Hand-over after the visit to a university's field robotics group. They want a small two-wheeled robot on rimless, spoked wheels with a jointed tail. It is to carry sensors over gravel, kerbs and rubble, where their wheeled rovers get stuck. They will run it themselves and need five a year.

What it has to do:
- Walk at 0.25 m/s or more on the flat, get over a 50 mm step, and stand and walk on smooth stone at a 10 degree slope.
- Keep 35 mm of free height under body and hubs.
- Carry 50 g of sensors in the body and up to 20 g of extra ballast at the tail's tip.
- Swing the tail 45 degrees to each side, and pitch it from 25 degrees above level to 75 below.
- Take 18 N on one foot when it drops off a ledge.
- Survive a jammed leg or a sideways knock on the tail, and walk on without being adjusted. They study gaits, so the controller must always know how the two wheels stand to each other.
- Run 15 minutes on a charge. Their chargers are for two-cell lithium packs with XT30 plugs.
- See ahead, and talk over 2.4 GHz.
- Stop every drive by one switch, and also when the controller crashes.

Limits: 750 g ready to run, without payload. With the tail straight it must fit a case bay of 360 x 180 x 230 mm. It works on dry, dusty ground; no rain or wading. Students must reach the battery and its plug without tools.

We are a prototype workshop with milling, turning, sheet metal, several kinds of 3D printing and a small assembly room. Around us are suppliers for castings, mouldings, gears, springs, heat treatment, plating, timber, cut sheet and circuit boards.

---

**What the ground asks**

I start from a design mass of 580 g. Adding up the pieces gives an estimate of 640 g, so the loads use that plus both payloads: 0.71 kg, or 7.0 N. The hardest moment is a step, with one spoke of each wheel nearly level and its claw 100 mm ahead of the axle. The centre of mass lies about 24 mm behind the axle (estimate), and the tail rests 184 mm behind it. The tail then carries 7.0 x 124 / 284 = 3.1 N, and each wheel needs (7.0 - 3.1) / 2 x 0.1 = 0.2 N m. I rate the wheels at 0.26 N m. If the tail hangs free, the need rises to 0.35 N m for a moment.

**Four legs to a wheel**

A plain wheel of this size meets a 50 mm edge 60 degrees round from its lowest point, so the edge pushes it back more than up. A claw comes down on the edge from above.

Three legs dip too far. Even on a full 230 mm circle the axle sinks to 58 mm on the tips, which leaves 26 mm under a 64 mm hub. Six legs ride higher, but the gaps for an edge shrink and four more legs must be carried. Four legs on a 203 mm circle keep the axle at 101.5 x cos 45 = 72 mm or more: 40 mm under the hubs and 45 under the body's lowest arms, which carry the Hall switches.

Each spoke is 13.2 x 8 mm nylon. If 18 N acted square to it at the tip, the section at the outer screw would see 18 x 69 / 222 mm³ = 6 MPa. The split claw is thinner and needs a drop test.

On a 10 degree slope the claws carry about 60 % of the weight and need a friction of 0.18 / 0.6 = 0.3, and more when the tail drags uphill. I don't trust bare nylon for that on smooth stone, so each claw gets a rubber tread, hooked round its tip and keyed at the heel.

**A small motor inside the axle**

A 12 mm gear motor stalls at 0.29 N m, too little for the 0.35. A slower gearbox on it does not help, as its teeth bear only about 0.25. The torque must be multiplied after the motor, so a 4:1 star gear (12, 18 and 48 teeth, module 0.5) sits in the hub. At 90 % efficiency a stalled motor would give the wheel 1.04 N m.

The motor's shaft should not carry the wheel: the robot's weight sideways on a claw gives 7.0 x 101 = 0.71 N m, which is 270 MPa in a 3 mm shaft. The wheel therefore runs on two 20 x 27 x 4 bearings, 13.2 mm apart, on a hollow aluminium stub axle with the motor inside. This also leaves 68 mm between the motors' ends. Mounted flush with the walls, they would leave 31.

The bearings' outer rings sit in a turned aluminium sleeve, because a printed disc cannot hold that fit.

**A jam must not cost a gear or the phase**

Two sprung balls in the ring gear's rim form a clutch: 2 x 19 N x 1.4 x 15 mm = 0.8 N m. The motor then sees 0.8 / 3.6 = 0.22 N m, against the 0.25. That margin isn't shown yet, as the springs push harder than 19 N while the balls climb out: the slip torque must be measured, and softer plungers chosen if it is too high. The rim has four dimples, one to a leg, so a slip is a whole stride. A magnet and Hall switch give the wheel's angle once a turn.

Footfalls come twice a second and should not reach the clutch. Two springs in the hub stay rigid to 2 x 8.9 N x 23 mm = 0.41 N m, then yield 8 degrees to a stop at 0.79.

**The tail: pitch first, then sweep**

With sweep at the root, the 45 g pitch servo would swing with the tail. With pitch first it stays on the body, and only a 9 g sweep servo travels.

Pitch has to hold 3.1 N x 114 mm = 0.35 N m. Drag at a friction of 0.5 adds 3.1 x 0.5 x 90 mm = 0.14 N m, so the peaks pass the servo's rating of 0.4 but stay far under its stall at 1.2. A steel pin in an acetal bush supports the arm opposite the servo. Dragging the tip sideways at a friction of 0.5 takes 3.1 x 0.5 x 91 mm = 0.14 N m, against 0.15 rated and 0.46 at stall. That margin is thin, and with the tail 28 degrees down and fully swept, the ground's upward push adds 3.1 x sin 28 x 64 mm = 0.09 N m at the peaks. Together that is 0.23 N m, over the rating though under the stall.

A stiff tail would pass a side blow straight to the servo's teeth. So the end block hinges 20 mm behind the sweep axis, and a shoe with a 32 N spring holds it straight. It folds at 32 x 7.2 mm = 0.23 N m, or 3.2 N at the tip, which is 0.3 N m at the servo. It gives 40 degrees each way and springs back.

The tail's bracket stands on four struts on the rear panel. The servo's long end passes through that panel, which shortens the robot.

**An open box for hands and leads**

A lid with a gasket would keep out dust, but it would hide the battery, and nobody asks for wading. The body is an open tray 100 x 90 mm: nylon floor and 3 mm walls, with 4 mm PET panels in grooves at both ends.

The 7.4 V, 1000 mAh pack lies under a hook-and-loop strap, which also holds its XT30 socket on top. If the robot lands on its back in rubble, a stone can reach soft cells that lie bare, and a pierced cell can burn. So a 2 mm nylon cover lies on the pack, held by the same strap. If it had to bridge the pack's 25 mm with three times the robot's weight on one stone, it would see 21 x 25 / 4 / 16.7 mm³ = 8 MPa. The leads come out through two slots 3 mm wide. The cover adds 2.5 g, and the 130 mm strap still overlaps by 29 mm. Current runs through a 7.5 A fuse and a 10 A rocker switch. With all four drives stalled it is 2 x 1.6 + 2.2 + 1.3 = 6.7 A, or about 7 with the electronics. The motor driver and the servo supply sleep unless the controller holds them awake.

One board carries the drivers and a module that is both controller and radio. The camera sits behind the front panel and the antenna inside the left wall. Motor leads run in channels under the motors. Only the sweep servo's lead flexes: a slit in the housing grips it, it hangs slack, and it is tied to the servo's cradle.

**Making five a year**

No injection tool pays at this number. Body, hub discs, legs and tail are sintered PA12, which gives hollows and pockets freely; bearing and hinge seats that matter are turned or reamed. Axles, sleeves, pins and bushes are turned. The gears are hobbed or broached, and the ring is hardened for the clutch balls. Panels are laser-cut. Only the treads, forty a year, need a mould, a simple one of two plates.

**Assembly and service**

Motors go into axles and axles onto walls. The tail is built up on its bracket, and the rear panel is then screwed to that; the pitch pin floats 0.5 mm, finds the servo's axis and is only then tightened. Both panels drop into the walls' grooves. Wheels slide on from outside, and the outer disc closes each hub with two screws. Two screws from below and two plugs free the whole tail.

**Check against the brief**

- Speed: met. 190 degrees a second is 2.1 steps of 143 mm, or 0.30 m/s.
- Step of 50 mm: to be tested. The edge always lies below the axle, and the torque is there.
- Free height: met, 40 mm at the hubs.
- Slope: to be tested, for grip and for standing. With the feet right under the axle it tips forward at about 14 degrees (24 mm over a 94 mm axle height); with them further back it tips sooner, onto the next claws.
- Payloads: both are included in the loads. The end block has a well for the 20 g: met. The open tray alone gives the 50 g of sensors no hold, so the right wall has two M3 holes near its top, 76 mm apart. They take a plate cut to suit the sensors, clear of the battery, the main switch and the antenna: met. The left wall is the same piece, but its holes stay empty, as the antenna there must keep 15 mm from steel. The left wheel's inner bearing already comes within 11 mm of it, so the antenna needs another place.
- Tail angles: met singly, 45 degrees each way, 32 up and 88 down. With the body level on flat ground the tail touches down at 20 to 40 degrees, so steeper angles need a ledge behind the robot. Not fully met together: a tail folded by a knock can touch the claws when steep, so the controller narrows the sweep evenly from 45 degrees each way at 45 below to 25 at 75 below, and on to 15 at 88. Whether that is enough for their work is a question to the group.
- 18 N on a foot: to be tested at the claw.
- Jams and knocks: clutch and saver settings are to be tested. The saver needs PTFE grease; dry, it may stay folded.
- Wheel phase: not met at switch-on, until each wheel has passed its Hall switch. After that it is known to within the cushion's 8 degrees at each wheel, also after a slip. An absolute angle sensor that reads the hub itself must replace each Hall switch; its room beside the hub and its wiring are to be worked out.
- 15 minutes: allows a mean of 4 A. Both wheel motors stalled take 3.2, so I expect it; to be tested.
- Charger: met, XT30 and two cells.
- Camera and 2.4 GHz radio: fitted; range to be tested.
- Stop by switch: met. Stop on a crash: to be tested, as a hung controller must first be reset by its watchdog.
- Mass: about 640 g by estimate, over my 580 but under 750; to be weighed.
- Case bay: met, about 318 x 159 x 204 mm.
- Battery without tools: met.

I accept some weak spots. Life in dust is to be tested: it reaches the board, and the bearings' lips are the only seals. The tail's weight cannot hold much backward torque, so the robot turns round and does not reverse. One I don't accept: with the tail fully swept on the ground, or straight down, the sweep servo works above its rating and bears it only for short spells. It needs a stronger servo, or a limit in the controller on those spells.

Still open, and not yet in the model that follows:
- Needed before release: the hubs' angle sensors, the cure for the sweep servo's overload, and the antenna's new place.
- To be answered by the group before release: whether the controller's limit leaves them enough sweep.

design.py (build123d, millimetres) builds the pieces and their assembly, and ends with product, the parts list, where each made piece names the folder of its shop programs. Its other words: bodies: what moves as one, the first standing still; joins: how the copies of a body hold; joints: a tree, each at 0 in the pose drawn; holds_by: the pair that keeps a setting, or hand, or load; stops: copies that meet at the end of a range; couples: gears, screws, belts and cables; followers: pushed along until they touch; rolls: how it runs on the floor; springs: their two ends; cables: drawn only; order: each copy with the way it comes from, and how far; show: about six seconds of the product at work; along: threaded on before the wire is fixed; wobbles: wheels off centre; in_place: wound, tied or threaded where it sits; yearly: how many are made in a year; spec: the ratings, loads, sizes and flows of such a product; drives: what moves each axis; tools: tool points with their payload; balances: it walks, flies, swims or balances. Part 1 of 3:

FILE: design.py
"""Two-wheeled wheg robot with a jointed tail. x runs to the tail, the left wheel is at -y, z is up."""
import math

from build123d import *


# ---- Pose
AXLE_Z = 93.8
LEFT_PHASE, RIGHT_PHASE = 140.6, 24.2  # first spoke of each wheel, as seen from outside
PITCH_POSE, SWEEP_POSE = 30, 36
PITCH_RANGE, SWEEP_RANGE = (-88, 32), (-45, 45)  # from level and straight, 5 degrees short of bracket and housing; the claws clear the tail by 3

# ---- Fits and fastenings
SLIP = 0.15  # a side, between printed faces
EDGE = 0.3  # lead-in of turned pieces and their seats
INSERT_L, INSERT_DEPTH = 4, 5.2  # a heat-set insert's hole is 1 over its thread
PILOT, TAPPING_HOLE, TAPPING_HEAD = 1.8, 2.4, 4.6  # for 2.2 mm thread-forming screws
M16_HOLE, M2_HOLE, M25_HOLE, M3_HOLE = 1.8, 2.4, 2.9, 3.4
M16_HEAD, M16_SINK, M2_SINK, M25_SINK, M3_SINK = 3.6, 4, 4.5, 5.6, 6.72  # countersunk heads; the M1.6 lies 0.2 under its face
WASHER_BORE, WASHER_D, WASHER_T = 2.7, 6, 0.5  # M2.5

# ---- Body, measured from the middle of the axle
BODY_L, BODY_W, BODY_TOP, BODY_BOTTOM, WALL = 100, 90, 20.5, -17.5, 3
INSIDE = BODY_W / 2 - WALL
FLOOR_L, FLOOR_T = 74, 3.5
BLOCK_W, BLOCK_DEPTH, BLOCK_R, BLOCK_BORE, BLOCK_EDGE = 16.6, 18, 3, 12.5, 0.6
PAD_D, PAD_T, PAD_INSERT_DEPTH = 34.6, 3, 4.8  # seat of the stub axle
TENON_X, TENON_L, TENON_T, TENON_H = 27, 10, 1.6, 2  # wall into floor
FLOOR_SCREWS = [(x, y) for y in (5 - INSIDE, INSIDE - 5) for x in (-4.3, 4.3)]
PANEL_T, PANEL_X = 4, 44  # the panels stand 2 inside the walls' ends so that their grooves have a lip
PANEL_GROOVE, PANEL_THREAD, PANEL_THREAD_L = 1.5, 2, 8.5  # the rear grooves take the tail's moment; two screws from below free a panel
LUG_L, LUG_W, LUG_T, LUG_SCREW_Y = 7.5, 6.5, 3, 39  # the panels stand on these
BODY_MID = (BODY_TOP + BODY_BOTTOM) / 2
SENSOR_X, SENSOR_Z = 38, 15.5  # M3 holes for a sensor plate on the right wall; the left wall's stay empty, to keep steel from the antenna
RIBBON_Z, RIBBON_W, RIBBON_WAY, RIBBON_CHANNEL = -11, 9, 7.5, 10  # way of the motor's lead and its plug: a channel under the motor, and out of the block's foot
GROOVE_W, GROOVE_DEPTH, HALL_ARM_W = 2.8, 1.4, 10  # for the Hall switches and their leads

# ---- Wheel drive; each _AT is a distance from the robot's middle plane
MOTOR_AT = 63.7
MOTOR_W, MOTOR_H, MOTOR_GEARS, MOTOR_CAN, MOTOR_BACK = 12, 10, 9, 15, 29.5  # N20 with encoder
MOTOR_SHAFT, MOTOR_FLAT, MOTOR_SHAFT_L, MOTOR_BOSS, MOTOR_SCREWS = 3, 2.5, 10, 4, 9
# The wheel runs on two bearings on a fixed, hollow stub axle, so that the motor inside it carries torque only
BEARING_BORE, BEARING_D, BEARING_W, BEARING_RING, BEARING_EDGE = 20, 27, 4, 22.4, 0.2  # 6704, sealed
BEARINGS_AT, BEARING_SEAT, BEARING_SHOULDER, BEARING_FLOAT = (51.2, 64.4), 26.98, 25.2, 0.1  # the seats are N7
AXLE_AT, AXLE_END = BODY_W / 2 + PAD_T, BEARINGS_AT[1] + BEARING_W + BEARING_FLOAT
AXLE_D, AXLE_ROOM_D, AXLE_PILOT, SHOULDER_D = 19.98, 16, 4.1, 22
AXLE_FLANGE_T, AXLE_SPIGOT_D, AXLE_SPIGOT_L, AXLE_PCD = 2.5, 19, 2, 28
RETAINER_T, RETAINER_HOLE = 1, 2.2
# A star gear in the hub, 4:1: the sun on the motor's flat, three planets on the axle's end, the ring in the wheel
MODULE, PRESSURE_ANGLE, SHIFT, BACKLASH = 0.5, 20, 0.4, 0.04  # sun and ring are shifted
SUN_TEETH, PLANET_TEETH, PLANETS, FIRST_PLANET = 12, 18, 3, 90
RING_TEETH, RING_ADDENDUM = SUN_TEETH + 2 * PLANET_TEETH, 0.8  # short, to clear the planets' flanks
PLANET_PCD = MODULE * (SUN_TEETH + PLANET_TEETH + 2 * SHIFT)
GEARS_AT, GEAR_FLOAT = AXLE_END + RETAINER_T, 0.1
SUN_W, SUN_PLAY, PLANET_BORE = 4.1, 0.02, 3
STUD_D, STUD_L, STUD_THREAD, STUD_THREAD_L, STUD_HEAD_D, STUD_HEAD_T = 2.96, 4, 2, 3.5, 5, 1.3  # shoulder screw 3 x 4, M2
PLANET_W = STUD_L - GEAR_FLOAT
# The ring drives the spider through two sprung balls in its dimples, an overload clutch: 2 x 19 N x 1.4 (90 degrees, greased) x 15 mm = 0.8 N m
RING_D, RING_W, RING_FLOAT, CLUTCH_AT = 30, 4, 0.2, 71.5
DIMPLES, DIMPLE_D, DIMPLE_PILOT, DIMPLE_DEPTH = 4, 2.4, 1, 1.5  # one to a leg, so that a slip is a whole stride and keeps the legs' phase
PLUNGER_D, PLUNGER_PITCH, PLUNGER_L, PLUNGER_BALL, PLUNGER_GAP = 5, 0.8, 12, 3, 0.3  # ball plunger M5 x 12
PLUNGER_ANGLE, DIMPLE_TURN = 135, 180 / RING_TEETH  # between two spokes; each dimple lies over a tooth
BALL_R = (RING_D - DIMPLE_D) / 2 + PLUNGER_BALL / 2 / math.sin(math.radians(45))
# The spider drives the wheel through two springs in windows, a cushion that is rigid to 0.41 N m and takes up a footfall below the clutch's setting
SPIDER_BORE, SPIDER_D, SPIDER_T, SPIDER_ARM_W, SPIDER_ARM_R, SPIDER_FILLET = 30.1, 34.4, 7.4, 7.2, 23, 3.5
FORK_T, FORK_W, FORK_R, FORK_FLOOR, FORK_FILLET, FORK_PLAY = 2, 15, 25.9, 20, 0.8, 0.3
CUSHION_R, CUSHION_RANGE = 23, 8  # the spider's arms then meet the disc
CUSHION_WIRE, CUSHION_D, CUSHION_COILS, CUSHION_FREE, CUSHION_L = 0.6, 4.8, 7, 13.5, 10  # 2.55 N/mm: 8.9 N as fitted, 17 N at the stop
CUSHION_AT = CLUTCH_AT + (SPIDER_T - FORK_T) / 2

# ---- Wheel
TRACK, SPOKES = 143, 4
HUB_D, DISC_T, HUB_PAD_D, HUB_PAD_T, HUB_PAD_EDGE = 64, 2.5, 41, 2.5, 0.8  # the pad is the flange of the hub's sleeve
SPOKE_W, SPOKE_T, SPOKE_ROOT, HEEL, CLAW_W = 13.2, 8, 17.8, 74, 16
SPOKE_AT = (TRACK - SPOKE_T) / 2
CLAW_BACK = [(76.5, -7), (91.5, 6), (97, 30)]  # arcs of the claw, each through three points
SLOT_OUTER = [(95, 30), (91.7, 14.7), (82.3, 5.8)]
SLOT_INNER = [SLOT_OUTER[-1], (89.5, 18), (92.5, 30)]
CLAW_BELLY = [(90.8, 30), (86.3, 17.6), (76.5, 8.2)]
CUFF_L, CUFF_W = 7.5, 15.6
# A moulded rubber tread in the claw's colour is let into its back, hooks round the outer prong's tip with a solid nose, and ends in a dovetail
TREAD_T, TREAD_SUNK, TREAD_ANGLE, TREAD_NOSE, TREAD_NOSE_R, TREAD_LIP_L, TREAD_LIP_T, TREAD_LIP_R = 1, 0.5, 64, 2.5, 2, 5, 0.9, 0.8
KEY_NECK, KEY_W, KEY_DEPTH = 2.4, 3.8, 2.5
SPOKE_SCREWS, SPOKE_BOSS_D, SPOKE_BOSS_H, SPOKE_WEB, SPOKE_CORNER = (22, 28.5), 5, 4, 1.9, 2
SLEEVE_D, SLEEVE_PCD, SLEEVE_SCREWS, SLEEVE_SCREW_ANGLE, SLEEVE_THREAD = 30, 36, 3, 15, 2  # its end is the spider's journal
SLEEVE_END = CLUTCH_AT - RING_W / 2 - RING_FLOAT
SPACER_D, SPIDER_ROOM_D, PLUNGER_ROOM_D, HUB_PLAY = 57, 39.4, 55.2, 0.5
TAB_R, TAB_W, TAB_T, TAB_H, TAB_SCREW_H, TAB_ANGLE = 26.5, 8, 2, 8.5, 2.2, 45  # two screws in the gap between the discs hold the outer one by its tabs
MAGNET_D, MAGNET_T, MAGNET_R, MAGNET_ANGLE, MAGNET_SUNK = 3, 2, 24.2, 45, 0.4
HALL_W, HALL_H, HALL_T, HALL_AT = 4, 3, 1.5, 63

# ---- Root bracket, measured from the pitch axis
PITCH_X, PITCH_Z = 70, 4
BRACKET_FRONT, BRACKET_REAR, BRACKET_TOP, BRACKET_BOTTOM, BRACKET_R = -14, 24.5, 16.5, -18, 12
BRACKET_W_FRONT, BRACKET_W_REAR, BRACKET_WALL, DECK_T, DECK_X = 66, 55, 2.5, 3, 12
OPENING_W_FRONT, OPENING_W_REAR, DECK_NOTCH_X, CHEEK_HOLE = 53, 47, 20, 4
WINDOW_X, WINDOW_L, WINDOW_H = 19, 5, 3
BRACKET_ROOM = 50.4
STRUT_D, STRUT_BORE = 4.5, 2.7
STRUT_COLLAR_D, STRUT_COLLAR_T = 6.5, 0.8  # spreads the screw's force on the panel
STRUT_L = PITCH_X + BRACKET_FRONT - PANEL_X - PANEL_T
STRUTS = [(y, z) for z in (15, -9.5) for y in (-28.7, 28.7)]  # from the axle

# ---- Pitch drive: a low-profile standard servo, 25-tooth spline, holes 49.5 x 10
SERVO_L, SERVO_W, SERVO_UP, SERVO_DOWN, SERVO_AXIS = 40.4, 20, 8, 17.5, 10.1
SERVO_EARS, SERVO_EAR_T, SERVO_HOLES_X, SERVO_HOLES_Y = 54.5, 2.5, 49.5, 10
SERVO_COLLAR_D, SERVO_COLLAR_H, SERVO_SPLINE, SERVO_SPLINE_H = 13, 1.6, 5.9, 3.8
SERVO_MID = SERVO_AXIS - SERVO_L / 2
SERVO_HOLES = [(SERVO_MID + x * SERVO_HOLES_X / 2, y * SERVO_HOLES_Y / 2) for x in (-1, 1) for y in (-1, 1)]
HORN_D, HORN_T, HORN_PCD, HORN_FACE = 20, 3, 14, 14.6
CRADLE_T, CRADLE_TOP, CRADLE_RAIL, POST_T, POST_END = 3.3, -10.2, -18, 8, 3.65
CRADLE_SCREWS = [(-3.5, -27.7), (15, -20.5)]
TIE_X, TIE_W, TIE_T, TIE_HEAD, TIE_BAR_W, TIE_BAR_T = -7.25, 2.5, 1, (4.7, 3.6, 5), 4, 1.5  # the tail's lead is tied under a bar of the cradle
TAIL_WIRE, PLUG_WAY = 0.9, 6  # that lead's wires, and the room under the servo that passes its plug
LINK_T, LINK_D, LINK_HUB_END, LINK_SCREW_HEAD = 5, 22.2, 17.8, 6.1  # the link is an arm of the sweep housing, its screws sunk in its hub
LINK_LIP, HORN_SEAT = 1.5, 20.1  # the lip centres it on the horn
LINK_ARM = [(6.5, 8.6), (17, 0), (27.7, -4.4), (40, -4.4), (40, -15.3), (27.5, -15.3), (19, -10.8), (0, -10.8)]  # clears the deck when the tail is up, the front wall when it is down
LINK_BLEND, LINK_ROOT_R, LINK_TAPER, LINK_INSIDE, LINK_INSIDE_FROM = 8, 4, (25, 33), 3.1, (11.5, 16)  # in plan it runs out into the housing's side, and widens inward behind the horn
BUSH_D, BUSH_BORE, BUSH_L, BUSH_FLANGE_D, BUSH_FLANGE_T, BUSH_SEAT, END_FLOAT = 5.08, 3, 6, 7.5, 1, 5, 0.6
# The pitch pin's flange floats 0.5 each way, finds the servo's axis in the bush, and is tightened last
PITCH_JOURNAL_D, PITCH_JOURNAL_L, PITCH_TAPER, PIVOT_SHANK_D, PIVOT_FLOAT = 2.9, 6.5, 0.7, 6, 0.5
PIVOT_FLANGE_D, PIVOT_FLANGE_T, PIVOT_PCD, PIVOT_HOLE, PIVOT_BOSS_W = 20, 1.5, 13, 3.5, 11
IDLER_IN, IDLER_OUT = LINK_HUB_END + BUSH_FLANGE_T + END_FLOAT, 27.5

# ---- Sweep housing, measured from the sweep axis
SWEEP_X, TAIL_DROP = 51, 4
TEAL_FRONT, TEAL_SHOULDER, TEAL_W, TEAL_H, NOSE_R = -23.5, -8.4, 14.5, 22.6, 6.1
CROWN_W, CROWN_T = 11.4, 1  # the raised strip along its top
TEAL_EDGE, CROWN_EDGE, SHOULDER_BLEND = 0.7, 0.4, 2
KEEPER_X, KEEPER_W, KEEPER_T, KEEPER_BOSS_D, KEEPER_H = -17, 4.6, 1.8, 7.5, 5.4
KEEPER_HOLES, KEEPER_HOLE_D, KEEPER_EDGE = (-22.3, -8), 1.4, 0.5
SERVO_Y = TEAL_W / 2 - HORN_FACE  # plane of the pitch servo's ears
TIE_Y, TIE_Z = SERVO_Y + TIE_T + 1 + TIE_BAR_W / 2, CRADLE_TOP - CRADLE_T  # underside of the tie's bar, from the pitch axis
# Sweep drive: a slim servo without lugs, slid in at the nose and clamped against a land by a set screw
SLIM_L, SLIM_W, SLIM_H, SLIM_AXIS, SLIM_R = 23.5, 8, 17, 4, 1.5
SLIM_Z, NOSE_OPEN = -SLIM_H / 2, 4
SLIM_SPLINE, SLIM_SPLINE_H, SLIM_LEAD_Y, SLIM_LEAD_Z = 3.9, 2.7, -3, -5
CLAMP_X, CLAMP_Z, CLAMP_L, LAND_L = -15, -4, 8, 8
PLUG_WINDOW_Y, PLUG_WINDOW_Z, PLUG_WINDOW_H = 2, -2.5, 8.4  # the plug passes this, and the lead is then drawn down into a slit that grips it
# The hinge runs in two flanged bushes, reamed in line: the horn's hub is the upper journal, the pin the lower, and the ears bear on the flanges
SWEEP_JOURNAL_D, SWEEP_BORE, SWEEP_SEAT, SWEEP_BUSH_D, SWEEP_BUSH_L, SWEEP_FLANGE_D, SWEEP_FLANGE_T = 5.94, 6, 8, 8.06, 2.6, 10, 0.6
ARM_W, ARM_REACH, ARM_T, ARM_TOP = 4.4, 10, 1.6, 13.8

# ---- Clevis and end block, measured from the sweep axis
CLEVIS_FRONT, CLEVIS_REAR, CLEVIS_W, CLEVIS_H, EAR_R, EAR_T = 6.5, 23.2, 16, 32, 5.5, 4
EAR_FLANK = [(CLEVIS_FRONT, CLEVIS_W / 2), (3.4, 6.1), (0, EAR_R)]
HORN_SCREW_Z, BOLT_X, BOLT_L = 14.8, 20, 40
LOWER_EAR_W, LOWER_EAR_SCREW_X, EAR_CONE_D, EAR_CONE_H = 10.6, 10.3, 4, 1  # the lower ear is let into the block, and its screw draws a cone tight in it
PIN_END_D, PIN_END_L, PIN_SEAT_D, PIN_HOLE, PIN_JOURNAL_L = 3.9, 3, 4.08, 4, 3.2
# A servo saver: the end block hinges on a tube round the cross bolt, and a sprung shoe on the clevis's flat back holds it straight.
# It folds from 32 N x 7.2 mm = 0.23 N m, which is 0.3 N m at the sweep servo (0.37 with its friction), and centres itself again
# The shoe's face and flanks, the clevis's back and the knuckles' eyes are greased at assembly with a PTFE grease for plastics
SAVER_RANGE, SAVER_EDGE, SAVER_ROOM_R, SAVER_PLAY = 40, 0.8, 8.8, 0.2
SAVER_TUBE_D, SAVER_TUBE_BORE, SAVER_TUBE_L, SAVER_TUBE_EDGE, SAVER_SEAT, SAVER_EYE = 4, 2.5, 26, 0.2, 4.05, 4.1
KNUCKLE_R, KNUCKLE_H, CLEVIS_WEB = 3.5, 6, 11
SHOE_W, SHOE_H, SHOE_L, SHOE_T, SHOE_TRAVEL, SHOE_WALL = 16.4, 10.6, 17.5, 3, 4.5, 1.5
SAVER_WIRE, SAVER_SPRING_D, SAVER_COILS, SAVER_FREE, SAVER_SPRING_L = 1.1, 8, 10, 28, 21  # 4.5 N/mm: 32 N as fitted, 50 N folded
NECK_L, NECK_W, NECK_H = 2, 23, 36
END_X = CLEVIS_REAR + NECK_L
END_L, END_W_FRONT, END_W_REAR, END_H, END_CROWN, END_BEVEL = 66, 31, 22.6, 42, 3.5, 0.8
END_WALL, MOUTH_W, MOUTH_H, MOUTH_L = 1.6, 20, 32.8, 9
SKID_X, SKID_H = 52, 8  # the edge that drags on the ground is solid
END_SCREWS, END_SCREW_SUNK = [(5.5, -6.5), (5.5, 6.5)], 2
WEIGHT_D, WEIGHT_L, WEIGHT_X = 16, 6, 44
WELL_DEPTH, WELL_WALL, WELL_POST_D = 21, 1.2, 7  # the weight shuts a well that takes 20 g of brass rings more

# ---- Electrics, measured from the middle of the axle
BOARD_T, BOARD_LIFT = 1.6, 3
BOARD_Z = BODY_BOTTOM + BOARD_LIFT
BOARD_OUTLINE = [(-7.5, -19.5), (4.5, -19.5), (4.5, -23), (38, -23), (38, 30), (9.5, 30), (9.5, 23), (4.5, 23), (4.5, 19.5), (-4.5, 19.5), (-4.5, 23), (-26, 23), (-26, 11), (-7.5, 11)]
BOARD_HOLES = [(-22.8, 19.8), (-4.3, -16.3), (34.5, -19.8), (34.5, 3.2)]
CAMERA_SOCKET, SWITCH_SOCKET = (-14, 14.2), (19.8, -12.4)
BATTERY_PADS, BATTERY_PAD_PITCH, BATTERY_PAD_HOLE = (10.6, -19.3), 4.8, 1.6
MOTOR_SOCKETS, HALL_SOCKETS, SERVO_SOCKETS = [(7.8, -13), (7.8, 4)], [(-3.5, -10.6), (-3.5, 4)], [(27, -4.1), (27, 3)]
XT30, VH2, PH6, ZH3, ZH4, KK3 = (10.2, 5.2, 8, 15), (7.9, 8.5, 10.9, 16.5), (13.9, 4.5, 6, 8), (6, 3.5, 4.5, 5.8), (7.5, 3.5, 4.5, 5.8), (7.6, 5.8, 8, 13)  # length, width, socket's and plug's height
VH_PITCH, VH_ROW, VH_HOLE = 3.96, 0.55, 1.7
XT30_PITCH, XT30_X = 5, -20  # the strap holds the pack's socket on the pack; the board's plug is on a pigtail, and a charger's takes its place
BATTERY_X, BATTERY_Y, BATTERY_W, BATTERY_L, BATTERY_H = -22.2, -15.7, 25, 52, 16  # two 802550 cells and their board
FOAM_T, FOAM_SQUEEZED = 1.5, 1  # as cut, and under the strap
COVER_T, LEAD_SLOT_W, LEAD_SLOT_L = 2, 3, 6  # the cover keeps stones off the cells, and has a slot for each of the pack's leads
PACK_TOP, PLUG_PAD_W, PLUG_PAD_L = FOAM_SQUEEZED + BATTERY_H + COVER_T, 12, 18  # over the floor; a second pad beds the XT30 on the cover
STRAP_Y, STRAP_W, STRAP_T, FENCE_T, FENCE_H = -9, 10, 1, 1, 2.5
SWITCH_X, SWITCH_Y, SWITCH_Z, TOWER_L, TOWER_W, TOWER_WALL = 21, -33.2, 7, 24, 17, 1.2
SWITCH_L, SWITCH_W, SWITCH_RIM, SWITCH_CUT_L, SWITCH_CUT_W, SWITCH_PANEL = 21, 15, 2, 19.2, 13, 1.4  # rocker switch 21 x 15
SWITCH_DEPTH, SWITCH_TAB_W, SWITCH_TAB_L, SWITCH_TABS, SWITCH_TILT = 12.5, 4.8, 7.5, (0, 7), 10
CAMERA_Z, CAMERA_W, CAMERA_H, CAMERA_DEPTH, CAMERA_SCREWS, CAMERA_BOARD_T = 9.5, 25, 16, 3.8, 19, 1.2
CAMERA_THREAD, LENS_D, LENS_L, LENS_HOLDER, LENS_HOLDER_H = 2, 7, 6.3, 8, 3.5
MODULE_PLACE, MODULE_L, MODULE_W, MODULE_T, MODULE_H = (28.15, 16.5), 19.2, 18, 0.8, 3.2  # ESP32-S3-WROOM-1U, wholly on the board
UFL_PLACE, UFL_D, UFL_H, COAX_D = (7.14, -6), 2, 2.4, 1.13  # its U.FL socket, and the mated height
ANTENNA_X, ANTENNA_Z, ANTENNA_L, ANTENNA_W, ANTENNA_T = 22, 16.5, 15.4, 6.4, 0.3  # stuck inside the left wall, 15 from steel

X, Y, Z = Vector(1, 0, 0), Vector(0, 1, 0), Vector(0, 0, 1)
STANDING = (Align.CENTER, Align.CENTER, Align.MIN)
CUT = Mode.SUBTRACT


def slab(x0, x1, y0, y1, z0, z1, mode=Mode.ADD):
    """A block between six faces."""
    with Locations(((x0 + x1) / 2, (y0 + y1) / 2, (z0 + z1) / 2)):
        Box(abs(x1 - x0), abs(y1 - y0), abs(z1 - z0), mode=mode)


def boss(d, length, along, *points, mode=Mode.ADD):
    """A round boss from each point."""
    with Locations(*[Plane(origin=p, z_dir=along).location for p in points]):
        Cylinder(d / 2, length, align=STANDING, mode=mode)


def hole(d, depth, along, *points):
    """A flat-bottomed hole from each point."""
    boss(d, depth, along, *points, mode=CUT)


def lead_in(d, along, *points, size=0.4):
    """A chamfer at the mouth of a hole."""
    with Locations(*[Plane(origin=p, z_dir=along).location for p in points]):
        Cone(d / 2 + size, d / 2, size, align=STANDING, mode=CUT)


def sunk_hole(d, head, depth, along, *points):
    """A countersunk hole from each point."""
    hole(d, depth, along, *points)
    lead_in(d, along, *points, size=(head - d) / 2)


def ring_of(d, count, z=0, start=45):
    return [(d / 2 * math.cos(a := math.radians(start + k * 360 / count)), d / 2 * math.sin(a), z) for k in range(count)]


def axle_screws(z):
    return ring_of(AXLE_PCD, 3, z, start=90)


def sleeve_screws(z):
    return ring_of(SLEEVE_PCD, SLEEVE_SCREWS, z, start=SLEEVE_SCREW_ANGLE)


def dimples():
    return ring_of(RING_D, DIMPLES, start=PLUNGER_ANGLE + DIMPLE_TURN)


def planet_studs(z):
    return ring_of(PLANET_PCD, PLANETS, z, start=FIRST_PLANET)


def tube(d, bore, length):
    return turned([(bore / 2, 0), (d / 2, 0), (d / 2, length), (bore / 2, length)])


def turned(profile):
    """The body of revolution of a (radius, z) outline."""
    with BuildPart() as part:
        with BuildSketch(Plane.XZ):
            Polygon(*profile, align=None)
        revolve(axis=Axis.Z)
    return part.part


# ---------------------------------------------------------------- Body

def make_side_wall():
    """Inner face on z = 0, the axle along z, y up."""
    outer = WALL + PAD_T
    with BuildPart() as wall:
        with BuildSketch():
            with Locations((0, BODY_MID)):
                Rectangle(BODY_L, BODY_TOP - BODY_BOTTOM)
        extrude(amount=WALL)
        with BuildSketch() as block:
            with Locations((0, BODY_BOTTOM)):
                Rectangle(BLOCK_W, BLOCK_W / 2 - BODY_BOTTOM, align=(Align.CENTER, Align.MIN))
            fillet(block.vertices().group_by(Axis.Y)[-1], BLOCK_R)
        extrude(amount=-BLOCK_DEPTH)
        fillet(wall.edges().group_by(Axis.Z)[0].sort_by(Axis.Y)[1:], BLOCK_EDGE)
        boss(PAD_D, PAD_T, Z, (0, 0, WALL))
        # The motor's room, and the way of its lead
        hole(BLOCK_BORE, BLOCK_DEPTH, Z, (0, 0, -BLOCK_DEPTH))
        slab(-MOTOR_W / 2 - 0.3, MOTOR_W / 2 + 0.3, -MOTOR_H / 2 - 0.3, MOTOR_H / 2 + 0.3, 2.5 - BLOCK_DEPTH, outer, CUT)
        hole(AXLE_SPIGOT_D + 2 * SLIP, AXLE_SPIGOT_L + 0.2, -Z, (0, 0, outer))
        lead_in(AXLE_SPIGOT_D + 2 * SLIP, -Z, (0, 0, outer), size=EDGE)
        slab(-RIBBON_W / 2, RIBBON_W / 2, -RIBBON_CHANNEL, 0, 2.5 - BLOCK_DEPTH, outer, CUT)
        slab(-RIBBON_W / 2, RIBBON_W / 2, BODY_BOTTOM, 0, 2.5 - BLOCK_DEPTH, 2.5 + RIBBON_WAY - BLOCK_DEPTH, CUT)
        slab(-RIBBON_W / 2, RIBBON_W / 2, BODY_BOTTOM, RIBBON_Z + 1.3, -BLOCK_DEPTH, 3 - BLOCK_DEPTH, CUT)
        # Inserts and tenons; grooves and lugs for the panels
        hole(3.5, PAD_INSERT_DEPTH, -Z, *axle_screws(outer))
        hole(4, INSERT_DEPTH + 0.5, Y, *[(x, BODY_BOTTOM, y - INSIDE) for x, y in FLOOR_SCREWS if y > 0])
        hole(M3_HOLE, WALL, Z, *[(x * SENSOR_X, SENSOR_Z, 0) for x in (-1, 1)])
        for way in (-1, 1):
            slab(way * TENON_X - TENON_L / 2, way * TENON_X + TENON_L / 2, BODY_BOTTOM - TENON_H, BODY_BOTTOM, 0, TENON_T)
            slab(way * (PANEL_X - SLIP), way * (PANEL_X + PANEL_T + SLIP), BODY_BOTTOM + LUG_T, BODY_TOP, 0, PANEL_GROOVE, CUT)
            slab(way * (BODY_L / 2 - LUG_L), way * BODY_L / 2, BODY_BOTTOM, BODY_BOTTOM + LUG_T, -LUG_W, 0)
            sunk_hole(M2_HOLE, M2_SINK, LUG_T, Y, (way * (PANEL_X + PANEL_T / 2), BODY_BOTTOM, LUG_SCREW_Y - INSIDE))
        mouths = [e for e in wall.edges().filter_by(Axis.Z).group_by(Axis.Y)[-1] if abs(e.center().X) < BODY_L / 2 - 1]
        chamfer(mouths, EDGE)
    return wall.part


def make_floor():
    """Top face on z = 0."""
    hall_z = -MAGNET_R - BODY_BOTTOM
    tower = SWITCH_Z - BODY_BOTTOM
    with BuildPart() as floor:
        with BuildSketch():
            Rectangle(FLOOR_L, BODY_W)
        extrude(amount=-FLOOR_T)
        # Arms that carry the Hall switches out to the hubs
        for way in (-1, 1):
            slab(-HALL_ARM_W / 2, HALL_ARM_W / 2, way * BODY_W / 2, way * HALL_AT, -FLOOR_T, 0)
            slab(-HALL_ARM_W / 2, HALL_ARM_W / 2, way * (HALL_AT - 7), way * HALL_AT, hall_z - HALL_H / 2 - 1.2, 0)
            slab(-HALL_ARM_W / 2, HALL_ARM_W / 2, way * (HALL_AT - HALL_T), way * HALL_AT, -HUB_PAD_D / 2 - 1 - BODY_BOTTOM, 0, CUT)  # clears the sleeve's flange
            slab(-HALL_W / 2 - SLIP, HALL_W / 2 + SLIP, way * (HALL_AT - HALL_T), way * HALL_AT, hall_z - HALL_H / 2, 0, CUT)
            slab(-GROOVE_W / 2, GROOVE_W / 2, way * (HALL_AT - 5.5), way * HALL_AT, hall_z + HALL_H / 2, 0, CUT)
            slab(-GROOVE_W / 2, GROOVE_W / 2, way * (INSIDE - BLOCK_DEPTH - 4), way * HALL_AT, -GROOVE_DEPTH, 0, CUT)
            for x in (-TENON_X, TENON_X):
                slab(x - TENON_L / 2 - SLIP, x + TENON_L / 2 + SLIP, way * (INSIDE - SLIP), way * (INSIDE + TENON_T + SLIP), -TENON_H - 0.3, 0, CUT)
        sunk_hole(M3_HOLE, M3_SINK, FLOOR_T, Z, *[(x, y, -FLOOR_T) for x, y in FLOOR_SCREWS])
        # Bosses of the board
        boss(5, BOARD_LIFT, Z, *[(x, y, 0) for x, y in BOARD_HOLES])
        hole(PILOT, BOARD_LIFT + FLOOR_T - 0.9, -Z, *[(x, y, BOARD_LIFT) for x, y in BOARD_HOLES])
        # Fence round the battery; notch, slot and recess for its strap
        with BuildSketch():
            with Locations((BATTERY_X, BATTERY_Y)):
                Rectangle(BATTERY_W + 0.6 + 2 * FENCE_T, BATTERY_L + 0.6 + 2 * FENCE_T)
                Rectangle(BATTERY_W + 0.6, BATTERY_L + 0.6, mode=CUT)
            with Locations((BATTERY_X, STRAP_Y)):
                Rectangle(2 * BATTERY_W, STRAP_W + 1, mode=CUT)
            with Locations((BATTERY_X, BATTERY_Y - BATTERY_L / 2)):
                Rectangle(2 * BATTERY_W, 6, mode=CUT)
        extrude(amount=FENCE_H)
        front, rear, across = BATTERY_X - BATTERY_W / 2, BATTERY_X + BATTERY_W / 2, (STRAP_Y - STRAP_W / 2 - 0.5, STRAP_Y + STRAP_W / 2 + 0.5)
        slab(-FLOOR_L / 2, front, *across, -FLOOR_T, 0, CUT)
        slab(rear, rear + STRAP_T + 1, *across, -FLOOR_T, 0, CUT)
        slab(front, rear, *across, -FLOOR_T, STRAP_T - FLOOR_T, CUT)
        # Tower of the main switch, open toward the board
        slab(SWITCH_X - TOWER_L / 2, SWITCH_X + TOWER_L / 2, SWITCH_Y - TOWER_W / 2, SWITCH_Y + TOWER_W / 2, 0, tower)
        slab(SWITCH_X - TOWER_L / 2 + TOWER_WALL, SWITCH_X + TOWER_L / 2 - TOWER_WALL, SWITCH_Y - TOWER_W / 2 + TOWER_WALL, SWITCH_Y + TOWER_W / 2, 0, tower - SWITCH_PANEL, CUT)
        with BuildSketch(Plane.XY.offset(tower)):
            with Locations((SWITCH_X, SWITCH_Y)):
                Rectangle(SWITCH_CUT_L, SWITCH_CUT_W)
        extrude(amount=-SWITCH_PANEL, mode=CUT)
    return floor.part


def panel_outline():
    """Its ends stand in the walls' grooves, its notched corners on their lugs."""
    with BuildSketch() as outline:
        with Locations((0, BODY_MID)):
            Rectangle(2 * (INSIDE + PANEL_GROOVE - SLIP), BODY_TOP - BODY_BOTTOM)
        with Locations((0, BODY_BOTTOM)), GridLocations(2 * INSIDE, 0, 2, 1):
            Rectangle(2 * (LUG_W + 0.3), 2 * LUG_T, mode=CUT)
    return outline.sketch


PANEL_TAPS = [(way * LUG_SCREW_Y, BODY_BOTTOM + LUG_T, PANEL_T / 2) for way in (-1, 1)]  # in the panels' edges


def make_front_panel():
    """In the flat: x across the robot, y up."""
    with BuildPart() as panel:
        extrude(panel_outline(), amount=PANEL_T)
        hole(PANEL_THREAD, PANEL_THREAD_L, Y, *PANEL_TAPS)
        # For the camera's lens, and tapped for its screws
        hole(LENS_D + 0.6, PANEL_T, Z, (0, CAMERA_Z, 0))
        hole(CAMERA_THREAD, PANEL_T, Z, *[(x * CAMERA_SCREWS / 2, CAMERA_Z, 0) for x in (-1, 1)])
    return panel.part


def make_rear_panel():
    """In the flat: x across the robot, y up."""
    left, right = SERVO_Y - SERVO_DOWN - 0.5, SERVO_Y + SERVO_UP + 0.7
    top, step, low = PITCH_Z + SERVO_W / 2 + 0.6, PITCH_Z - SERVO_W / 2 - 0.6, PITCH_Z - SERVO_W / 2 - PLUG_WAY
    with BuildPart() as panel:
        extrude(panel_outline(), amount=PANEL_T)
        with BuildSketch() as window:  # for the pitch servo, its cradle, and the tail's lead with its plug
            Polygon((left, step), (CRADLE_RAIL - 0.6, step), (CRADLE_RAIL - 0.6, low), (right, low), (right, top), (left, top), align=None)
            fillet(window.vertices(), 1.2)
        extrude(amount=PANEL_T, mode=CUT)
        hole(M25_HOLE, PANEL_T, Z, *[(y, z, 0) for y, z in STRUTS])
        hole(PANEL_THREAD, PANEL_THREAD_L, Y, *PANEL_TAPS)
    return panel.part


def make_camera_housing():
    """Its face lies on the front panel, z = 0. The camera is"""
    with BuildPart() as housing:
        with BuildSketch():
            RectangleRounded(CAMERA_W, CAMERA_H, BLOCK_R)
            Rectangle(LENS_HOLDER + 0.4, LENS_HOLDER + 0.4, mode=CUT)
            with GridLocations(CAMERA_SCREWS, 0, 2, 1):
                Circle(M2_HOLE / 2, mode=CUT)
        extrude(amount=CAMERA_DEPTH)
    return housing.part


def make_battery_pad():
    with BuildPart() as pad:
        with BuildSketch():
            RectangleRounded(BATTERY_W - 1, BATTERY_L - 2, 2)
        extrude(amount=FOAM_T)
    return pad.part


def make_plug_pad():
    with BuildPart() as pad:
        with BuildSketch():
            RectangleRounded(PLUG_PAD_W, PLUG_PAD_L, 2)
        extrude(amount=FOAM_T)
    return pad.part


def make_battery_cover():
    """Its underside on z = 0, the slots for the pack's leads toward y."""
    with BuildPart() as cover:
        with BuildSketch():
            RectangleRounded(BATTERY_W, BATTERY_L, 2)
            with Locations((XT30_X - BATTERY_X, BATTERY_L / 2)), GridLocations(XT30_PITCH, 0, 2, 1):
                Rectangle(LEAD_SLOT_W, 2 * LEAD_SLOT_L, mode=CUT)
        extrude(amount=COVER_T)
    return cover.part


def make_controller_board():
    with BuildPart() as board:
        with BuildSketch() as outline:
            Polygon(*BOARD_OUTLINE, align=None)
            fillet(outline.vertices(), 1)
            with Locations(*BOARD_HOLES):
                Circle(TAPPING_HOLE / 2, mode=CUT)
            with Locations(BATTERY_PADS), GridLocations(BATTERY_PAD_PITCH, 0, 2, 1):
                Circle(BATTERY_PAD_HOLE / 2, mode=CUT)
            with Locations(Vector(SWITCH_SOCKET) + (0, VH_ROW)), GridLocations(VH_PITCH, 0, 2, 1):
                Circle(VH_HOLE / 2, mode=CUT)
        extrude(amount=BOARD_T)
    return board.part


# ---------------------------------------------------------------- Wheel and its drive

def make_stub_axle():
    """The flange's seat on z = 0."""
    shoulder, wall, end, c = BEARINGS_AT[0] - AXLE_AT, MOTOR_AT - AXLE_AT, AXLE_END - AXLE_AT, EDGE
    with BuildPart() as axle:
        with BuildSketch(Plane.XZ):
            Polygon((AXLE_ROOM_D / 2 + c, -AXLE_SPIGOT_L), (AXLE_SPIGOT_D / 2 - c, -AXLE_SPIGOT_L), (AXLE_SPIGOT_D / 2, c - AXLE_SPIGOT_L), (AXLE_SPIGOT_D / 2, 0),
                    (PAD_D / 2, 0), (PAD_D / 2, AXLE_FLANGE_T), (SHOULDER_D / 2, AXLE_FLANGE_T), (SHOULDER_D / 2, shoulder), (AXLE_D / 2, shoulder), (AXLE_D / 2, end - c), (AXLE_D / 2 - c, end),
                    (AXLE_PILOT / 2, end), (AXLE_PILOT / 2, wall), (AXLE_ROOM_D / 2, wall), (AXLE_ROOM_D / 2, c - AXLE_SPIGOT_L), align=None)
        revolve(axis=Axis.Z)
        sunk_hole(M16_HOLE, M16_SINK, end - wall, -Z, *ring_of(MOTOR_SCREWS, 2, end, start=0))  # N20 face: two M1.6
        sunk_hole(M25_HOLE, M25_SINK, AXLE_FLANGE_T, -Z, *axle_screws(AXLE_FLANGE_T))
        hole(STUD_THREAD, STUD_THREAD_L, -Z, *planet_studs(end))
    return axle.part


def make_bearing_retainer():
    """Keeps the wheel on its axle."""
    with BuildPart() as retainer:
        with BuildSketch():
            Circle(SHOULDER_D / 2)
            Circle(MOTOR_BOSS / 2, mode=CUT)
            with Locations(*planet_studs(0)):
                Circle(RETAINER_HOLE / 2, mode=CUT)
        extrude(amount=RETAINER_T)
    return retainer.part


def gear_outline(teeth, shift=0, addendum=1, dedendum=1.25, thinner=BACKLASH):
    """Involute teeth, the first along x; each flank is the arc through three of its points."""
    alpha, pitch = math.radians(PRESSURE_ANGLE), MODULE * teeth / 2
    base, root, tip = pitch * math.cos(alpha), pitch + MODULE * (shift - dedendum), pitch + MODULE * (shift + addendum)
    half = (MODULE * (math.pi / 2 + 2 * shift * math.tan(alpha)) - thinner) / (2 * pitch) + math.tan(alpha) - alpha

    def flank(r, side):
        roll = math.acos(min(1, base / r))
        return Vector(r, 0).rotate(Axis.Z, side * math.degrees(half - math.tan(roll) + roll))

    low = max(base, root)
    with BuildSketch() as tooth:
        with BuildLine():
            for side in (-1, 1):
                Line(flank(root - MODULE / 2, side), flank(low, side))
                ThreePointArc(flank(low, side), flank((2 * low + tip) / 3, side), flank(tip, side))
            ThreePointArc(flank(tip, -1), (tip, 0), flank(tip, 1))
            Line(flank(root - MODULE / 2, -1), flank(root - MODULE / 2, 1))
        make_face()
    with BuildSketch() as outline:
        Circle(root)
        with PolarLocations(0, teeth):
            add(tooth.sketch)
    return outline.sketch


def sun_bore():
    """For the N20's 3 mm shaft, its flat toward x."""
    with BuildSketch() as bore:
        Circle((MOTOR_SHAFT + SUN_PLAY) / 2)
        with Locations((MOTOR_FLAT - MOTOR_SHAFT / 2 + SUN_PLAY, 0)):
            Rectangle(MOTOR_SHAFT, 2 * MOTOR_SHAFT, align=(Align.MIN, Align.CENTER), mode=CUT)
    return bore.sketch


def ring_bore():
    """The ring's inner teeth, a gap along x."""
    return gear_outline(RING_TEETH, SHIFT, addendum=1.25, dedendum=RING_ADDENDUM, thinner=-BACKLASH)


def make_sun_gear():
    with BuildPart() as sun:
        extrude(gear_outline(SUN_TEETH, SHIFT), amount=SUN_W, dir=Z)
        extrude(sun_bore(), amount=SUN_W, dir=Z, mode=CUT)
    return sun.part


def make_planet_gear():
    with BuildPart() as planet:
        extrude(gear_outline(PLANET_TEETH), amount=PLANET_W, dir=Z)
        hole(PLANET_BORE, PLANET_W, Z, (0, 0, 0))
    return planet.part


def make_ring_gear():
    """Its middle plane on z = 0, the clutch's dimples round its rim. The ring is"""
    with BuildPart() as ring:
        Cylinder(RING_D / 2, RING_W)
        chamfer(ring.edges().filter_by(GeomType.CIRCLE), EDGE)
        extrude(ring_bore(), amount=RING_W / 2, both=True, mode=CUT)
        for p in dimples():
            sunk_hole(DIMPLE_PILOT, DIMPLE_D, DIMPLE_DEPTH, -Vector(p), p)
    return ring.part


def fork_outline():
    """Along x. At the end of its swing, a flank lies FORK_PLAY from a spoke."""
    flank, off = math.radians(45 - CUSHION_RANGE), SPOKE_W / 2 + FORK_PLAY
    apex = off / math.sin(flank)
    knee = apex + FORK_W / 2 / math.tan(flank)
    with BuildSketch() as outline:
        Polygon((apex, 0), (knee, -FORK_W / 2), (FORK_R, -FORK_W / 2), (FORK_R, FORK_W / 2), (knee, FORK_W / 2), align=None)
        Circle(FORK_R, mode=Mode.INTERSECT)
    return outline.sketch


def spider_outline(forks):
    """The ring with its two arms along x and, at the level of the springs, its forks along y."""
    with BuildSketch() as outline:
        Circle(SPIDER_D / 2)
        Rectangle(2 * SPIDER_ARM_R, SPIDER_ARM_W)
        if forks:
            with PolarLocations(0, 2, start_angle=90):
                add(fork_outline())
        fillet([v for v in outline.vertices() if abs(Vector(v).length - SPIDER_D / 2) < 0.01], SPIDER_FILLET)
    return outline.sketch


def make_clutch_spider():
    """Its middle plane on z = 0: it turns on the hub's sleeve and centres the ring. The spider is"""
    top = SPIDER_T / 2
    with BuildPart() as spider:
        extrude(spider_outline(False), amount=top, both=True)
        extrude(Pos(0, 0, top) * spider_outline(True), amount=FORK_T, dir=-Z)
        with BuildSketch(Plane.XY.offset(top)):
            with PolarLocations(FORK_FLOOR, 2, start_angle=90):
                RectangleRounded(FORK_R, CUSHION_L, FORK_FILLET, align=(Align.MIN, Align.CENTER))
        extrude(amount=-FORK_T, mode=CUT)
        sunk_hole(SPIDER_BORE, SPIDER_BORE + 2 * EDGE, SPIDER_T, Z, (0, 0, -top))
        lead_in(SPIDER_BORE, -Z, (0, 0, top), size=EDGE)
        hole(PLUNGER_D, 2 * SPIDER_ARM_R, X, (-SPIDER_ARM_R, 0, 0))
    return spider.part


def make_cushion_spring():
    return tube(CUSHION_D, CUSHION_D - 2 * CUSHION_WIRE, CUSHION_L)


def spring_windows(z):
    """Troughs for the cushion's springs, as long as the spider's windows."""
    for p in ring_of(2 * CUSHION_R, 2, z, start=PLUNGER_ANGLE - 90):
        along = Z.cross(Vector(p)).normalized()
        hole(CUSHION_D + 2 * SLIP, CUSHION_L, along, Vector(p) - along * CUSHION_L / 2)


def make_hub_sleeve():
    """The flange's seat on z = 0."""
    mouth, near, far, end = (z - SPOKE_AT + DISC_T for z in (BEARINGS_AT[0], BEARINGS_AT[0] + BEARING_W, BEARINGS_AT[1], SLEEVE_END))
    seat, rim, c = BEARING_SEAT / 2, SLEEVE_D / 2, EDGE
    with BuildPart() as sleeve:
        with BuildSketch(Plane.XZ):
            Polygon((seat + c, mouth), (rim, mouth), (rim, -HUB_PAD_T), (HUB_PAD_D / 2 - HUB_PAD_EDGE, -HUB_PAD_T), (HUB_PAD_D / 2, HUB_PAD_EDGE - HUB_PAD_T), (HUB_PAD_D / 2, 0),
                    (rim, 0), (rim, end - c), (rim - c, end), (seat + c, end), (seat, end - c), (seat, far), (BEARING_SHOULDER / 2, far), (BEARING_SHOULDER / 2, near),
                    (seat, near), (seat, mouth + c), align=None)
        revolve(axis=Axis.Z)
        hole(SLEEVE_THREAD, HUB_PAD_T, -Z, *sleeve_screws(0))
    return sleeve.part


def make_inner_disc():
    """The face that the legs lie on is z = 0."""
    bosses = [p for r in SPOKE_SCREWS for p in ring_of(2 * r, SPOKES, start=0)]
    swing = math.radians(CUSHION_RANGE)
    with BuildSketch() as arm_room:
        width = SPIDER_ARM_W / math.cos(swing)
        with PolarLocations(0, 2, start_angle=PLUNGER_ANGLE):
            Polygon(*tapered(0, width, SPACER_D, width + 2 * SPACER_D * math.tan(swing)), align=None)
        Circle(PLUNGER_ROOM_D / 2, mode=Mode.INTERSECT)
    with BuildPart() as disc:
        with BuildSketch():
            Circle(HUB_D / 2)
        extrude(amount=-DISC_T)
        with BuildSketch():  # spacer with four pockets, and the room of the spider, whose arms stop against it
            Circle(SPACER_D / 2)
            Circle(SPIDER_ROOM_D / 2, mode=CUT)
            add(arm_room.sketch, mode=CUT)
            with PolarLocations(0, SPOKES):
                Rectangle(SPACER_D, SPOKE_W + 2 * SLIP, align=(Align.MIN, Align.CENTER), mode=CUT)
        extrude(amount=SPOKE_T)
        hole(2 * (FORK_R + FORK_PLAY), SPOKE_T, Z, (0, 0, CUSHION_AT - FORK_T / 2 - FORK_PLAY - SPOKE_AT))
        spring_windows(CUSHION_AT - SPOKE_AT)
        boss(SPOKE_BOSS_D, SPOKE_BOSS_H, Z, *bosses)
        hole(PILOT, SPOKE_BOSS_H + 1.4, -Z, *[(x, y, SPOKE_BOSS_H) for x, y, _ in bosses])
        # The sleeve's bore and screws; notches and pilot holes for the outer disc's tabs
        sunk_hole(SLEEVE_D + 2 * SLIP, SLEEVE_D + 2 * (SLIP + EDGE), DISC_T, Z, (0, 0, -DISC_T))
        sunk_hole(M2_HOLE, M2_SINK, DISC_T, -Z, *sleeve_screws(0))
        with BuildSketch(Plane.XY.offset(SPOKE_T)):
            with PolarLocations(TAB_R, 2, start_angle=TAB_ANGLE):
                Rectangle(TAB_T + 2 * SLIP, TAB_W + 2 * SLIP, align=(Align.MIN, Align.CENTER))
        extrude(amount=-TAB_H - 0.3, mode=CUT)
        with BuildSketch(Plane.XY.offset(SPOKE_T)):
            with PolarLocations(TAB_R, 2, start_angle=TAB_ANGLE):
                Rectangle(2 * TAB_T, TAB_W + 2 * SLIP)
        extrude(amount=CUSHION_AT - FORK_T / 2 - FORK_PLAY - SPOKE_AT - SPOKE_T, mode=CUT)
        for p in ring_of(2 * TAB_R, 2, TAB_SCREW_H, start=TAB_ANGLE):
            hole(PILOT, 5.2, (-p[0], -p[1], 0), p)
        hole(MAGNET_D + 2 * SLIP, MAGNET_T + MAGNET_SUNK, Z, *ring_of(2 * MAGNET_R, 1, -DISC_T, start=MAGNET_ANGLE))
    return disc.part


def make_outer_disc():
    """The face that lies on the legs is z = 0."""
    face = SPOKE_AT + SPOKE_T
    spigot, over_sun = face - CLUTCH_AT - RING_W / 2 - HUB_PLAY, face - GEARS_AT - GEAR_FLOAT - SUN_W - HUB_PLAY
    with BuildPart() as disc:
        with BuildSketch():
            Circle(HUB_D / 2)
        extrude(amount=DISC_T)
        spring_windows(CUSHION_AT - face)
        # Its spigot shuts the ring in and its centre the sun; a groove clears the planets' screws
        boss(SPIDER_BORE - 2 * HUB_PLAY, spigot, -Z, (0, 0, 0))
        chamfer(disc.edges().group_by(Axis.Z)[0], EDGE)
        hole(PLANET_PCD + STUD_HEAD_D + 2 * HUB_PLAY, spigot, -Z, (0, 0, 0))
        boss(MODULE * (SUN_TEETH + 2), over_sun, -Z, (0, 0, 0))
        with BuildSketch():  # tabs
            with PolarLocations(TAB_R, 2, start_angle=TAB_ANGLE):
                Rectangle(TAB_T, TAB_W, align=(Align.MIN, Align.CENTER))
        extrude(amount=-TAB_H)
        chamfer(disc.edges().group_by(Axis.Z)[0], EDGE)
        for p in ring_of(2 * TAB_R, 2, TAB_SCREW_H - SPOKE_T, start=TAB_ANGLE):
            hole(TAPPING_HOLE, TAB_T, (p[0], p[1], 0), p)
    return disc.part


BACK, SLOT = Edge.make_three_point_arc(*CLAW_BACK), Edge.make_three_point_arc(*SLOT_OUTER)
CLAW_TIP = CLAW_BACK[-1][1]

def tread_outline():
    """In the leg's frame: the skin up the claw's back, the nose, the lip in the slot, and the dovetail at the heel."""
    bed = BACK.radius - TREAD_SUNK
    heel = math.degrees(math.asin((CLAW_TIP - BACK.arc_center.Y) / bed)) - TREAD_ANGLE

    def on(arc, r, y):
        return Vector(arc.arc_center.X + math.sqrt(r ** 2 - (y - arc.arc_center.Y) ** 2), y)

    def at_heel(r, along=0):
        return BACK.arc_center + Vector(r, along).rotate(Axis.Z, heel)

    prong, lip_end, lip = CLAW_TIP - TREAD_NOSE, CLAW_TIP - TREAD_NOSE - TREAD_LIP_L, SLOT.radius - TREAD_LIP_T
    flare, root = (KEY_W - KEY_NECK) / 2, at_heel(math.sqrt(bed ** 2 - KEY_NECK ** 2), KEY_NECK)
    with BuildSketch() as outline:
        with BuildLine():
            RadiusArc(at_heel(bed + TREAD_T), on(BACK, bed + TREAD_T, CLAW_TIP), -bed - TREAD_T)
            Line(on(BACK, bed + TREAD_T, CLAW_TIP), on(SLOT, lip, CLAW_TIP))
            RadiusArc(on(SLOT, lip, CLAW_TIP), on(SLOT, lip, lip_end), lip)
            Line(on(SLOT, lip, lip_end), on(SLOT, SLOT.radius, lip_end))
            RadiusArc(on(SLOT, SLOT.radius, lip_end), on(SLOT, SLOT.radius, prong), -SLOT.radius)
            Line(on(SLOT, SLOT.radius, prong), on(BACK, bed, prong))
            RadiusArc(on(BACK, bed, prong), root, bed)
            Polyline(root, at_heel(bed - KEY_DEPTH, KEY_NECK + flare), at_heel(bed - KEY_DEPTH, -flare), at_heel(bed), at_heel(bed + TREAD_T))
        make_face()
    return outline.sketch


def make_tread():
    with BuildPart() as tread:
        extrude(tread_outline(), amount=CLAW_W / 2, both=True)
        for end, r in ((-1, TREAD_NOSE_R), (0, TREAD_LIP_R)):
            fillet(tread.edges().filter_by(Axis.Z).filter_by_position(Axis.Y, CLAW_TIP - 0.01, CLAW_TIP + 0.01).sort_by(Axis.X)[end], r)
    return tread.part


def make_leg():
    """Spoke and split claw; the axle is z, the middle plane z = 0."""
    with BuildPart() as leg:
        with BuildSketch():
            with Locations((SPOKE_ROOT, 0)):
                Rectangle(HEEL - SPOKE_ROOT, SPOKE_W, align=(Align.MIN, Align.CENTER))
        extrude(amount=SPOKE_T / 2, both=True)
        chamfer(leg.edges().filter_by(Axis.Z).group_by(Axis.X)[0], SPOKE_CORNER)  # clears the spider's forks
        with BuildSketch():
            with BuildLine():
                Polyline(CLAW_BELLY[-1], (HEEL, CLAW_BELLY[-1][1]), (HEEL, CLAW_BACK[0][1]), CLAW_BACK[0])
                for arc in (CLAW_BACK, SLOT_OUTER, SLOT_INNER, CLAW_BELLY):
                    ThreePointArc(*arc)
                Line(CLAW_BACK[-1], SLOT_OUTER[0])
                Line(SLOT_INNER[-1], CLAW_BELLY[0])
            make_face()
        extrude(amount=CLAW_W / 2, both=True)
        extrude(tread_outline(), amount=CLAW_W / 2, both=True, mode=CUT)  # the tread's bed
        # Sockets for the disc's bosses, and sunk screws
        inner, outer = ([(r, 0, way * SPOKE_T / 2) for r in SPOKE_SCREWS] for way in (-1, 1))
        hole(TAPPING_HOLE, SPOKE_T, Z, *inner)
        hole(SPOKE_BOSS_D + 2 * SLIP, SPOKE_BOSS_H, Z, *inner)
        lead_in(SPOKE_BOSS_D + 2 * SLIP, Z, *inner)
        hole(TAPPING_HEAD, SPOKE_T - SPOKE_BOSS_H - SPOKE_WEB, -Z, *outer)
    return leg.part


def make_cuff():
    """The clear sleeve under the claw's heel; the spoke runs along z."""
    with BuildPart() as cuff:
        with BuildSketch():
            Rectangle(CLAW_W, CUFF_W)
            Rectangle(SPOKE_T + 2 * SLIP, SPOKE_W + 2 * SLIP, mode=CUT)
        extrude(amount=CUFF_L)
        chamfer(cuff.faces().sort_by(Axis.Z)[0].inner_wires()[0].edges(), 0.3)
    return cuff.part


# ---------------------------------------------------------------- Tail

def make_strut():
    """Its collar's face on z = 0."""
    return turned([(STRUT_BORE / 2, 0), (STRUT_COLLAR_D / 2, 0), (STRUT_COLLAR_D / 2, STRUT_COLLAR_T), (STRUT_D / 2, STRUT_COLLAR_T), (STRUT_D / 2, STRUT_L), (STRUT_BORE / 2, STRUT_L)])


def tapered(x0, w0, x1, w1):
    return (x0, -w0 / 2), (x1, -w1 / 2), (x1, w1 / 2), (x0, w0 / 2)


def make_root_bracket():
    """The pitch axis is y."""
    inside, under, over_servo = BRACKET_FRONT + BRACKET_WALL, BRACKET_TOP - DECK_T, SERVO_W / 2 + 0.6
    (ax, ay), (bx, by) = CRADLE_SCREWS
    with BuildPart() as bracket:
        with BuildSketch(Plane.XY.offset(BRACKET_BOTTOM)):
            Polygon(*tapered(BRACKET_FRONT, BRACKET_W_FRONT, BRACKET_REAR, BRACKET_W_REAR), align=None)
        extrude(amount=BRACKET_TOP - BRACKET_BOTTOM)
        fillet(bracket.edges().filter_by(Axis.Y).group_by(Axis.X)[-1].sort_by(Axis.Z)[0], BRACKET_R)
        slab(inside, BRACKET_REAR, -BRACKET_ROOM / 2, BRACKET_ROOM / 2, BRACKET_BOTTOM, under, CUT)
        slab(DECK_X, DECK_X + BRACKET_WALL, -BRACKET_ROOM / 2, BRACKET_ROOM / 2, over_servo, under)  # skirt under the deck
        with BuildSketch(Plane.XY.offset(BRACKET_TOP)):
            Polygon(*tapered(inside, OPENING_W_FRONT, DECK_X, OPENING_W_REAR), align=None)
            with Locations((DECK_NOTCH_X, 0)):
                Rectangle(BRACKET_REAR, TEAL_W + 1, align=(Align.MIN, Align.CENTER))
        extrude(amount=-DECK_T, mode=CUT)
        with BuildSketch(Plane.XZ):
            with Locations((WINDOW_X, under - WINDOW_H / 2)):
                Rectangle(WINDOW_L, WINDOW_H)
        extrude(amount=BRACKET_W_FRONT, both=True, mode=CUT)
        hole(CHEEK_HOLE, BRACKET_W_FRONT, -Y, (0, 0, 0))
        # Notch for the servo, seats for its cradle
        slab(BRACKET_FRONT, inside, -BRACKET_ROOM / 2, SERVO_Y + SERVO_UP + 0.7, BRACKET_BOTTOM, over_servo, CUT)
        slab(ax - 3.2, ax + 3.2, ay - 2.4, 0, BRACKET_BOTTOM, CRADLE_TOP, CUT)
        slab(bx - 4, bx + 4, -BRACKET_ROOM / 2, SERVO_Y - POST_T - 0.5, CRADLE_TOP, CRADLE_TOP + 9)
        hole(PILOT, 7.5, Z, *[(x, y, CRADLE_TOP) for x, y in CRADLE_SCREWS])
        # Room for the link; boss, seat and inserts for the pitch pin; inserts behind the struts
        slab(inside - 0.6, inside, SERVO_Y + SERVO_UP, LINK_HUB_END + 1, BRACKET_BOTTOM, LINK_D / 2, CUT)
        with BuildSketch(Plane.XZ.offset(-IDLER_IN)):
            RectangleRounded(PIVOT_FLANGE_D, PIVOT_BOSS_W, BLOCK_R)
        extrude(amount=IDLER_IN - BRACKET_ROOM / 2)
        hole(PIVOT_SHANK_D + 2 * PIVOT_FLOAT, BRACKET_W_FRONT, Y, (0, 0, 0))
        hole(PIVOT_FLANGE_D + 2 * PIVOT_FLOAT, BRACKET_W_FRONT, Y, (0, IDLER_OUT, 0))
        hole(3.5, INSERT_DEPTH, -Y, *[(x * PIVOT_PCD / 2, IDLER_OUT, 0) for x in (-1, 1)])
        hole(3.5, INSERT_DEPTH + 0.8, X, *[(BRACKET_FRONT, y, z - PITCH_Z) for y, z in STRUTS])
    return bracket.part


def make_servo_cradle():
    """The pitch axis is y. The cradle is"""
    front, rear = SERVO_HOLES[0][0] - POST_END, SERVO_HOLES[-1][0] + POST_END
    inside, cheek = BRACKET_FRONT + BRACKET_WALL + 0.3, 0.3 - BRACKET_ROOM / 2
    ax, ay = CRADLE_SCREWS[0]
    with BuildPart() as cradle:
        with BuildSketch(Plane.XY.offset(CRADLE_TOP)):
            Polygon((front, CRADLE_RAIL), (inside - 3, CRADLE_RAIL), (inside, cheek), (ax - 3, cheek), (ax - 3, ay - 2.2), (ax + 3, ay - 2.2), (ax + 3, cheek), (rear, cheek), (rear, SERVO_Y), (front, SERVO_Y), align=None)
            with Locations(*CRADLE_SCREWS):
                Circle(TAPPING_HOLE / 2, mode=CUT)
        extrude(amount=-CRADLE_T)
        slab(front, SERVO_AXIS - SERVO_L - 0.25, SERVO_Y - POST_T, SERVO_Y, CRADLE_TOP, SERVO_W / 2)
        slab(SERVO_AXIS + 0.25, rear, SERVO_Y - POST_T, SERVO_Y, CRADLE_TOP, SERVO_W / 2)
        hole(4, INSERT_DEPTH, -Y, *[(x, SERVO_Y, z) for x, z in SERVO_HOLES])
        slab(TIE_X - TIE_W / 2 - 2.5, TIE_X + TIE_W / 2 + 2.5, SERVO_Y, TIE_Y + TIE_BAR_W / 2, TIE_Z, TIE_Z + TIE_BAR_T)  # bar and slot for the lead's tie
        slab(TIE_X - TIE_W / 2 - 0.5, TIE_X + TIE_W / 2 + 0.5, SERVO_Y, TIE_Y - TIE_BAR_W / 2, TIE_Z, TIE_Z + TIE_BAR_T, CUT)
    return cradle.part
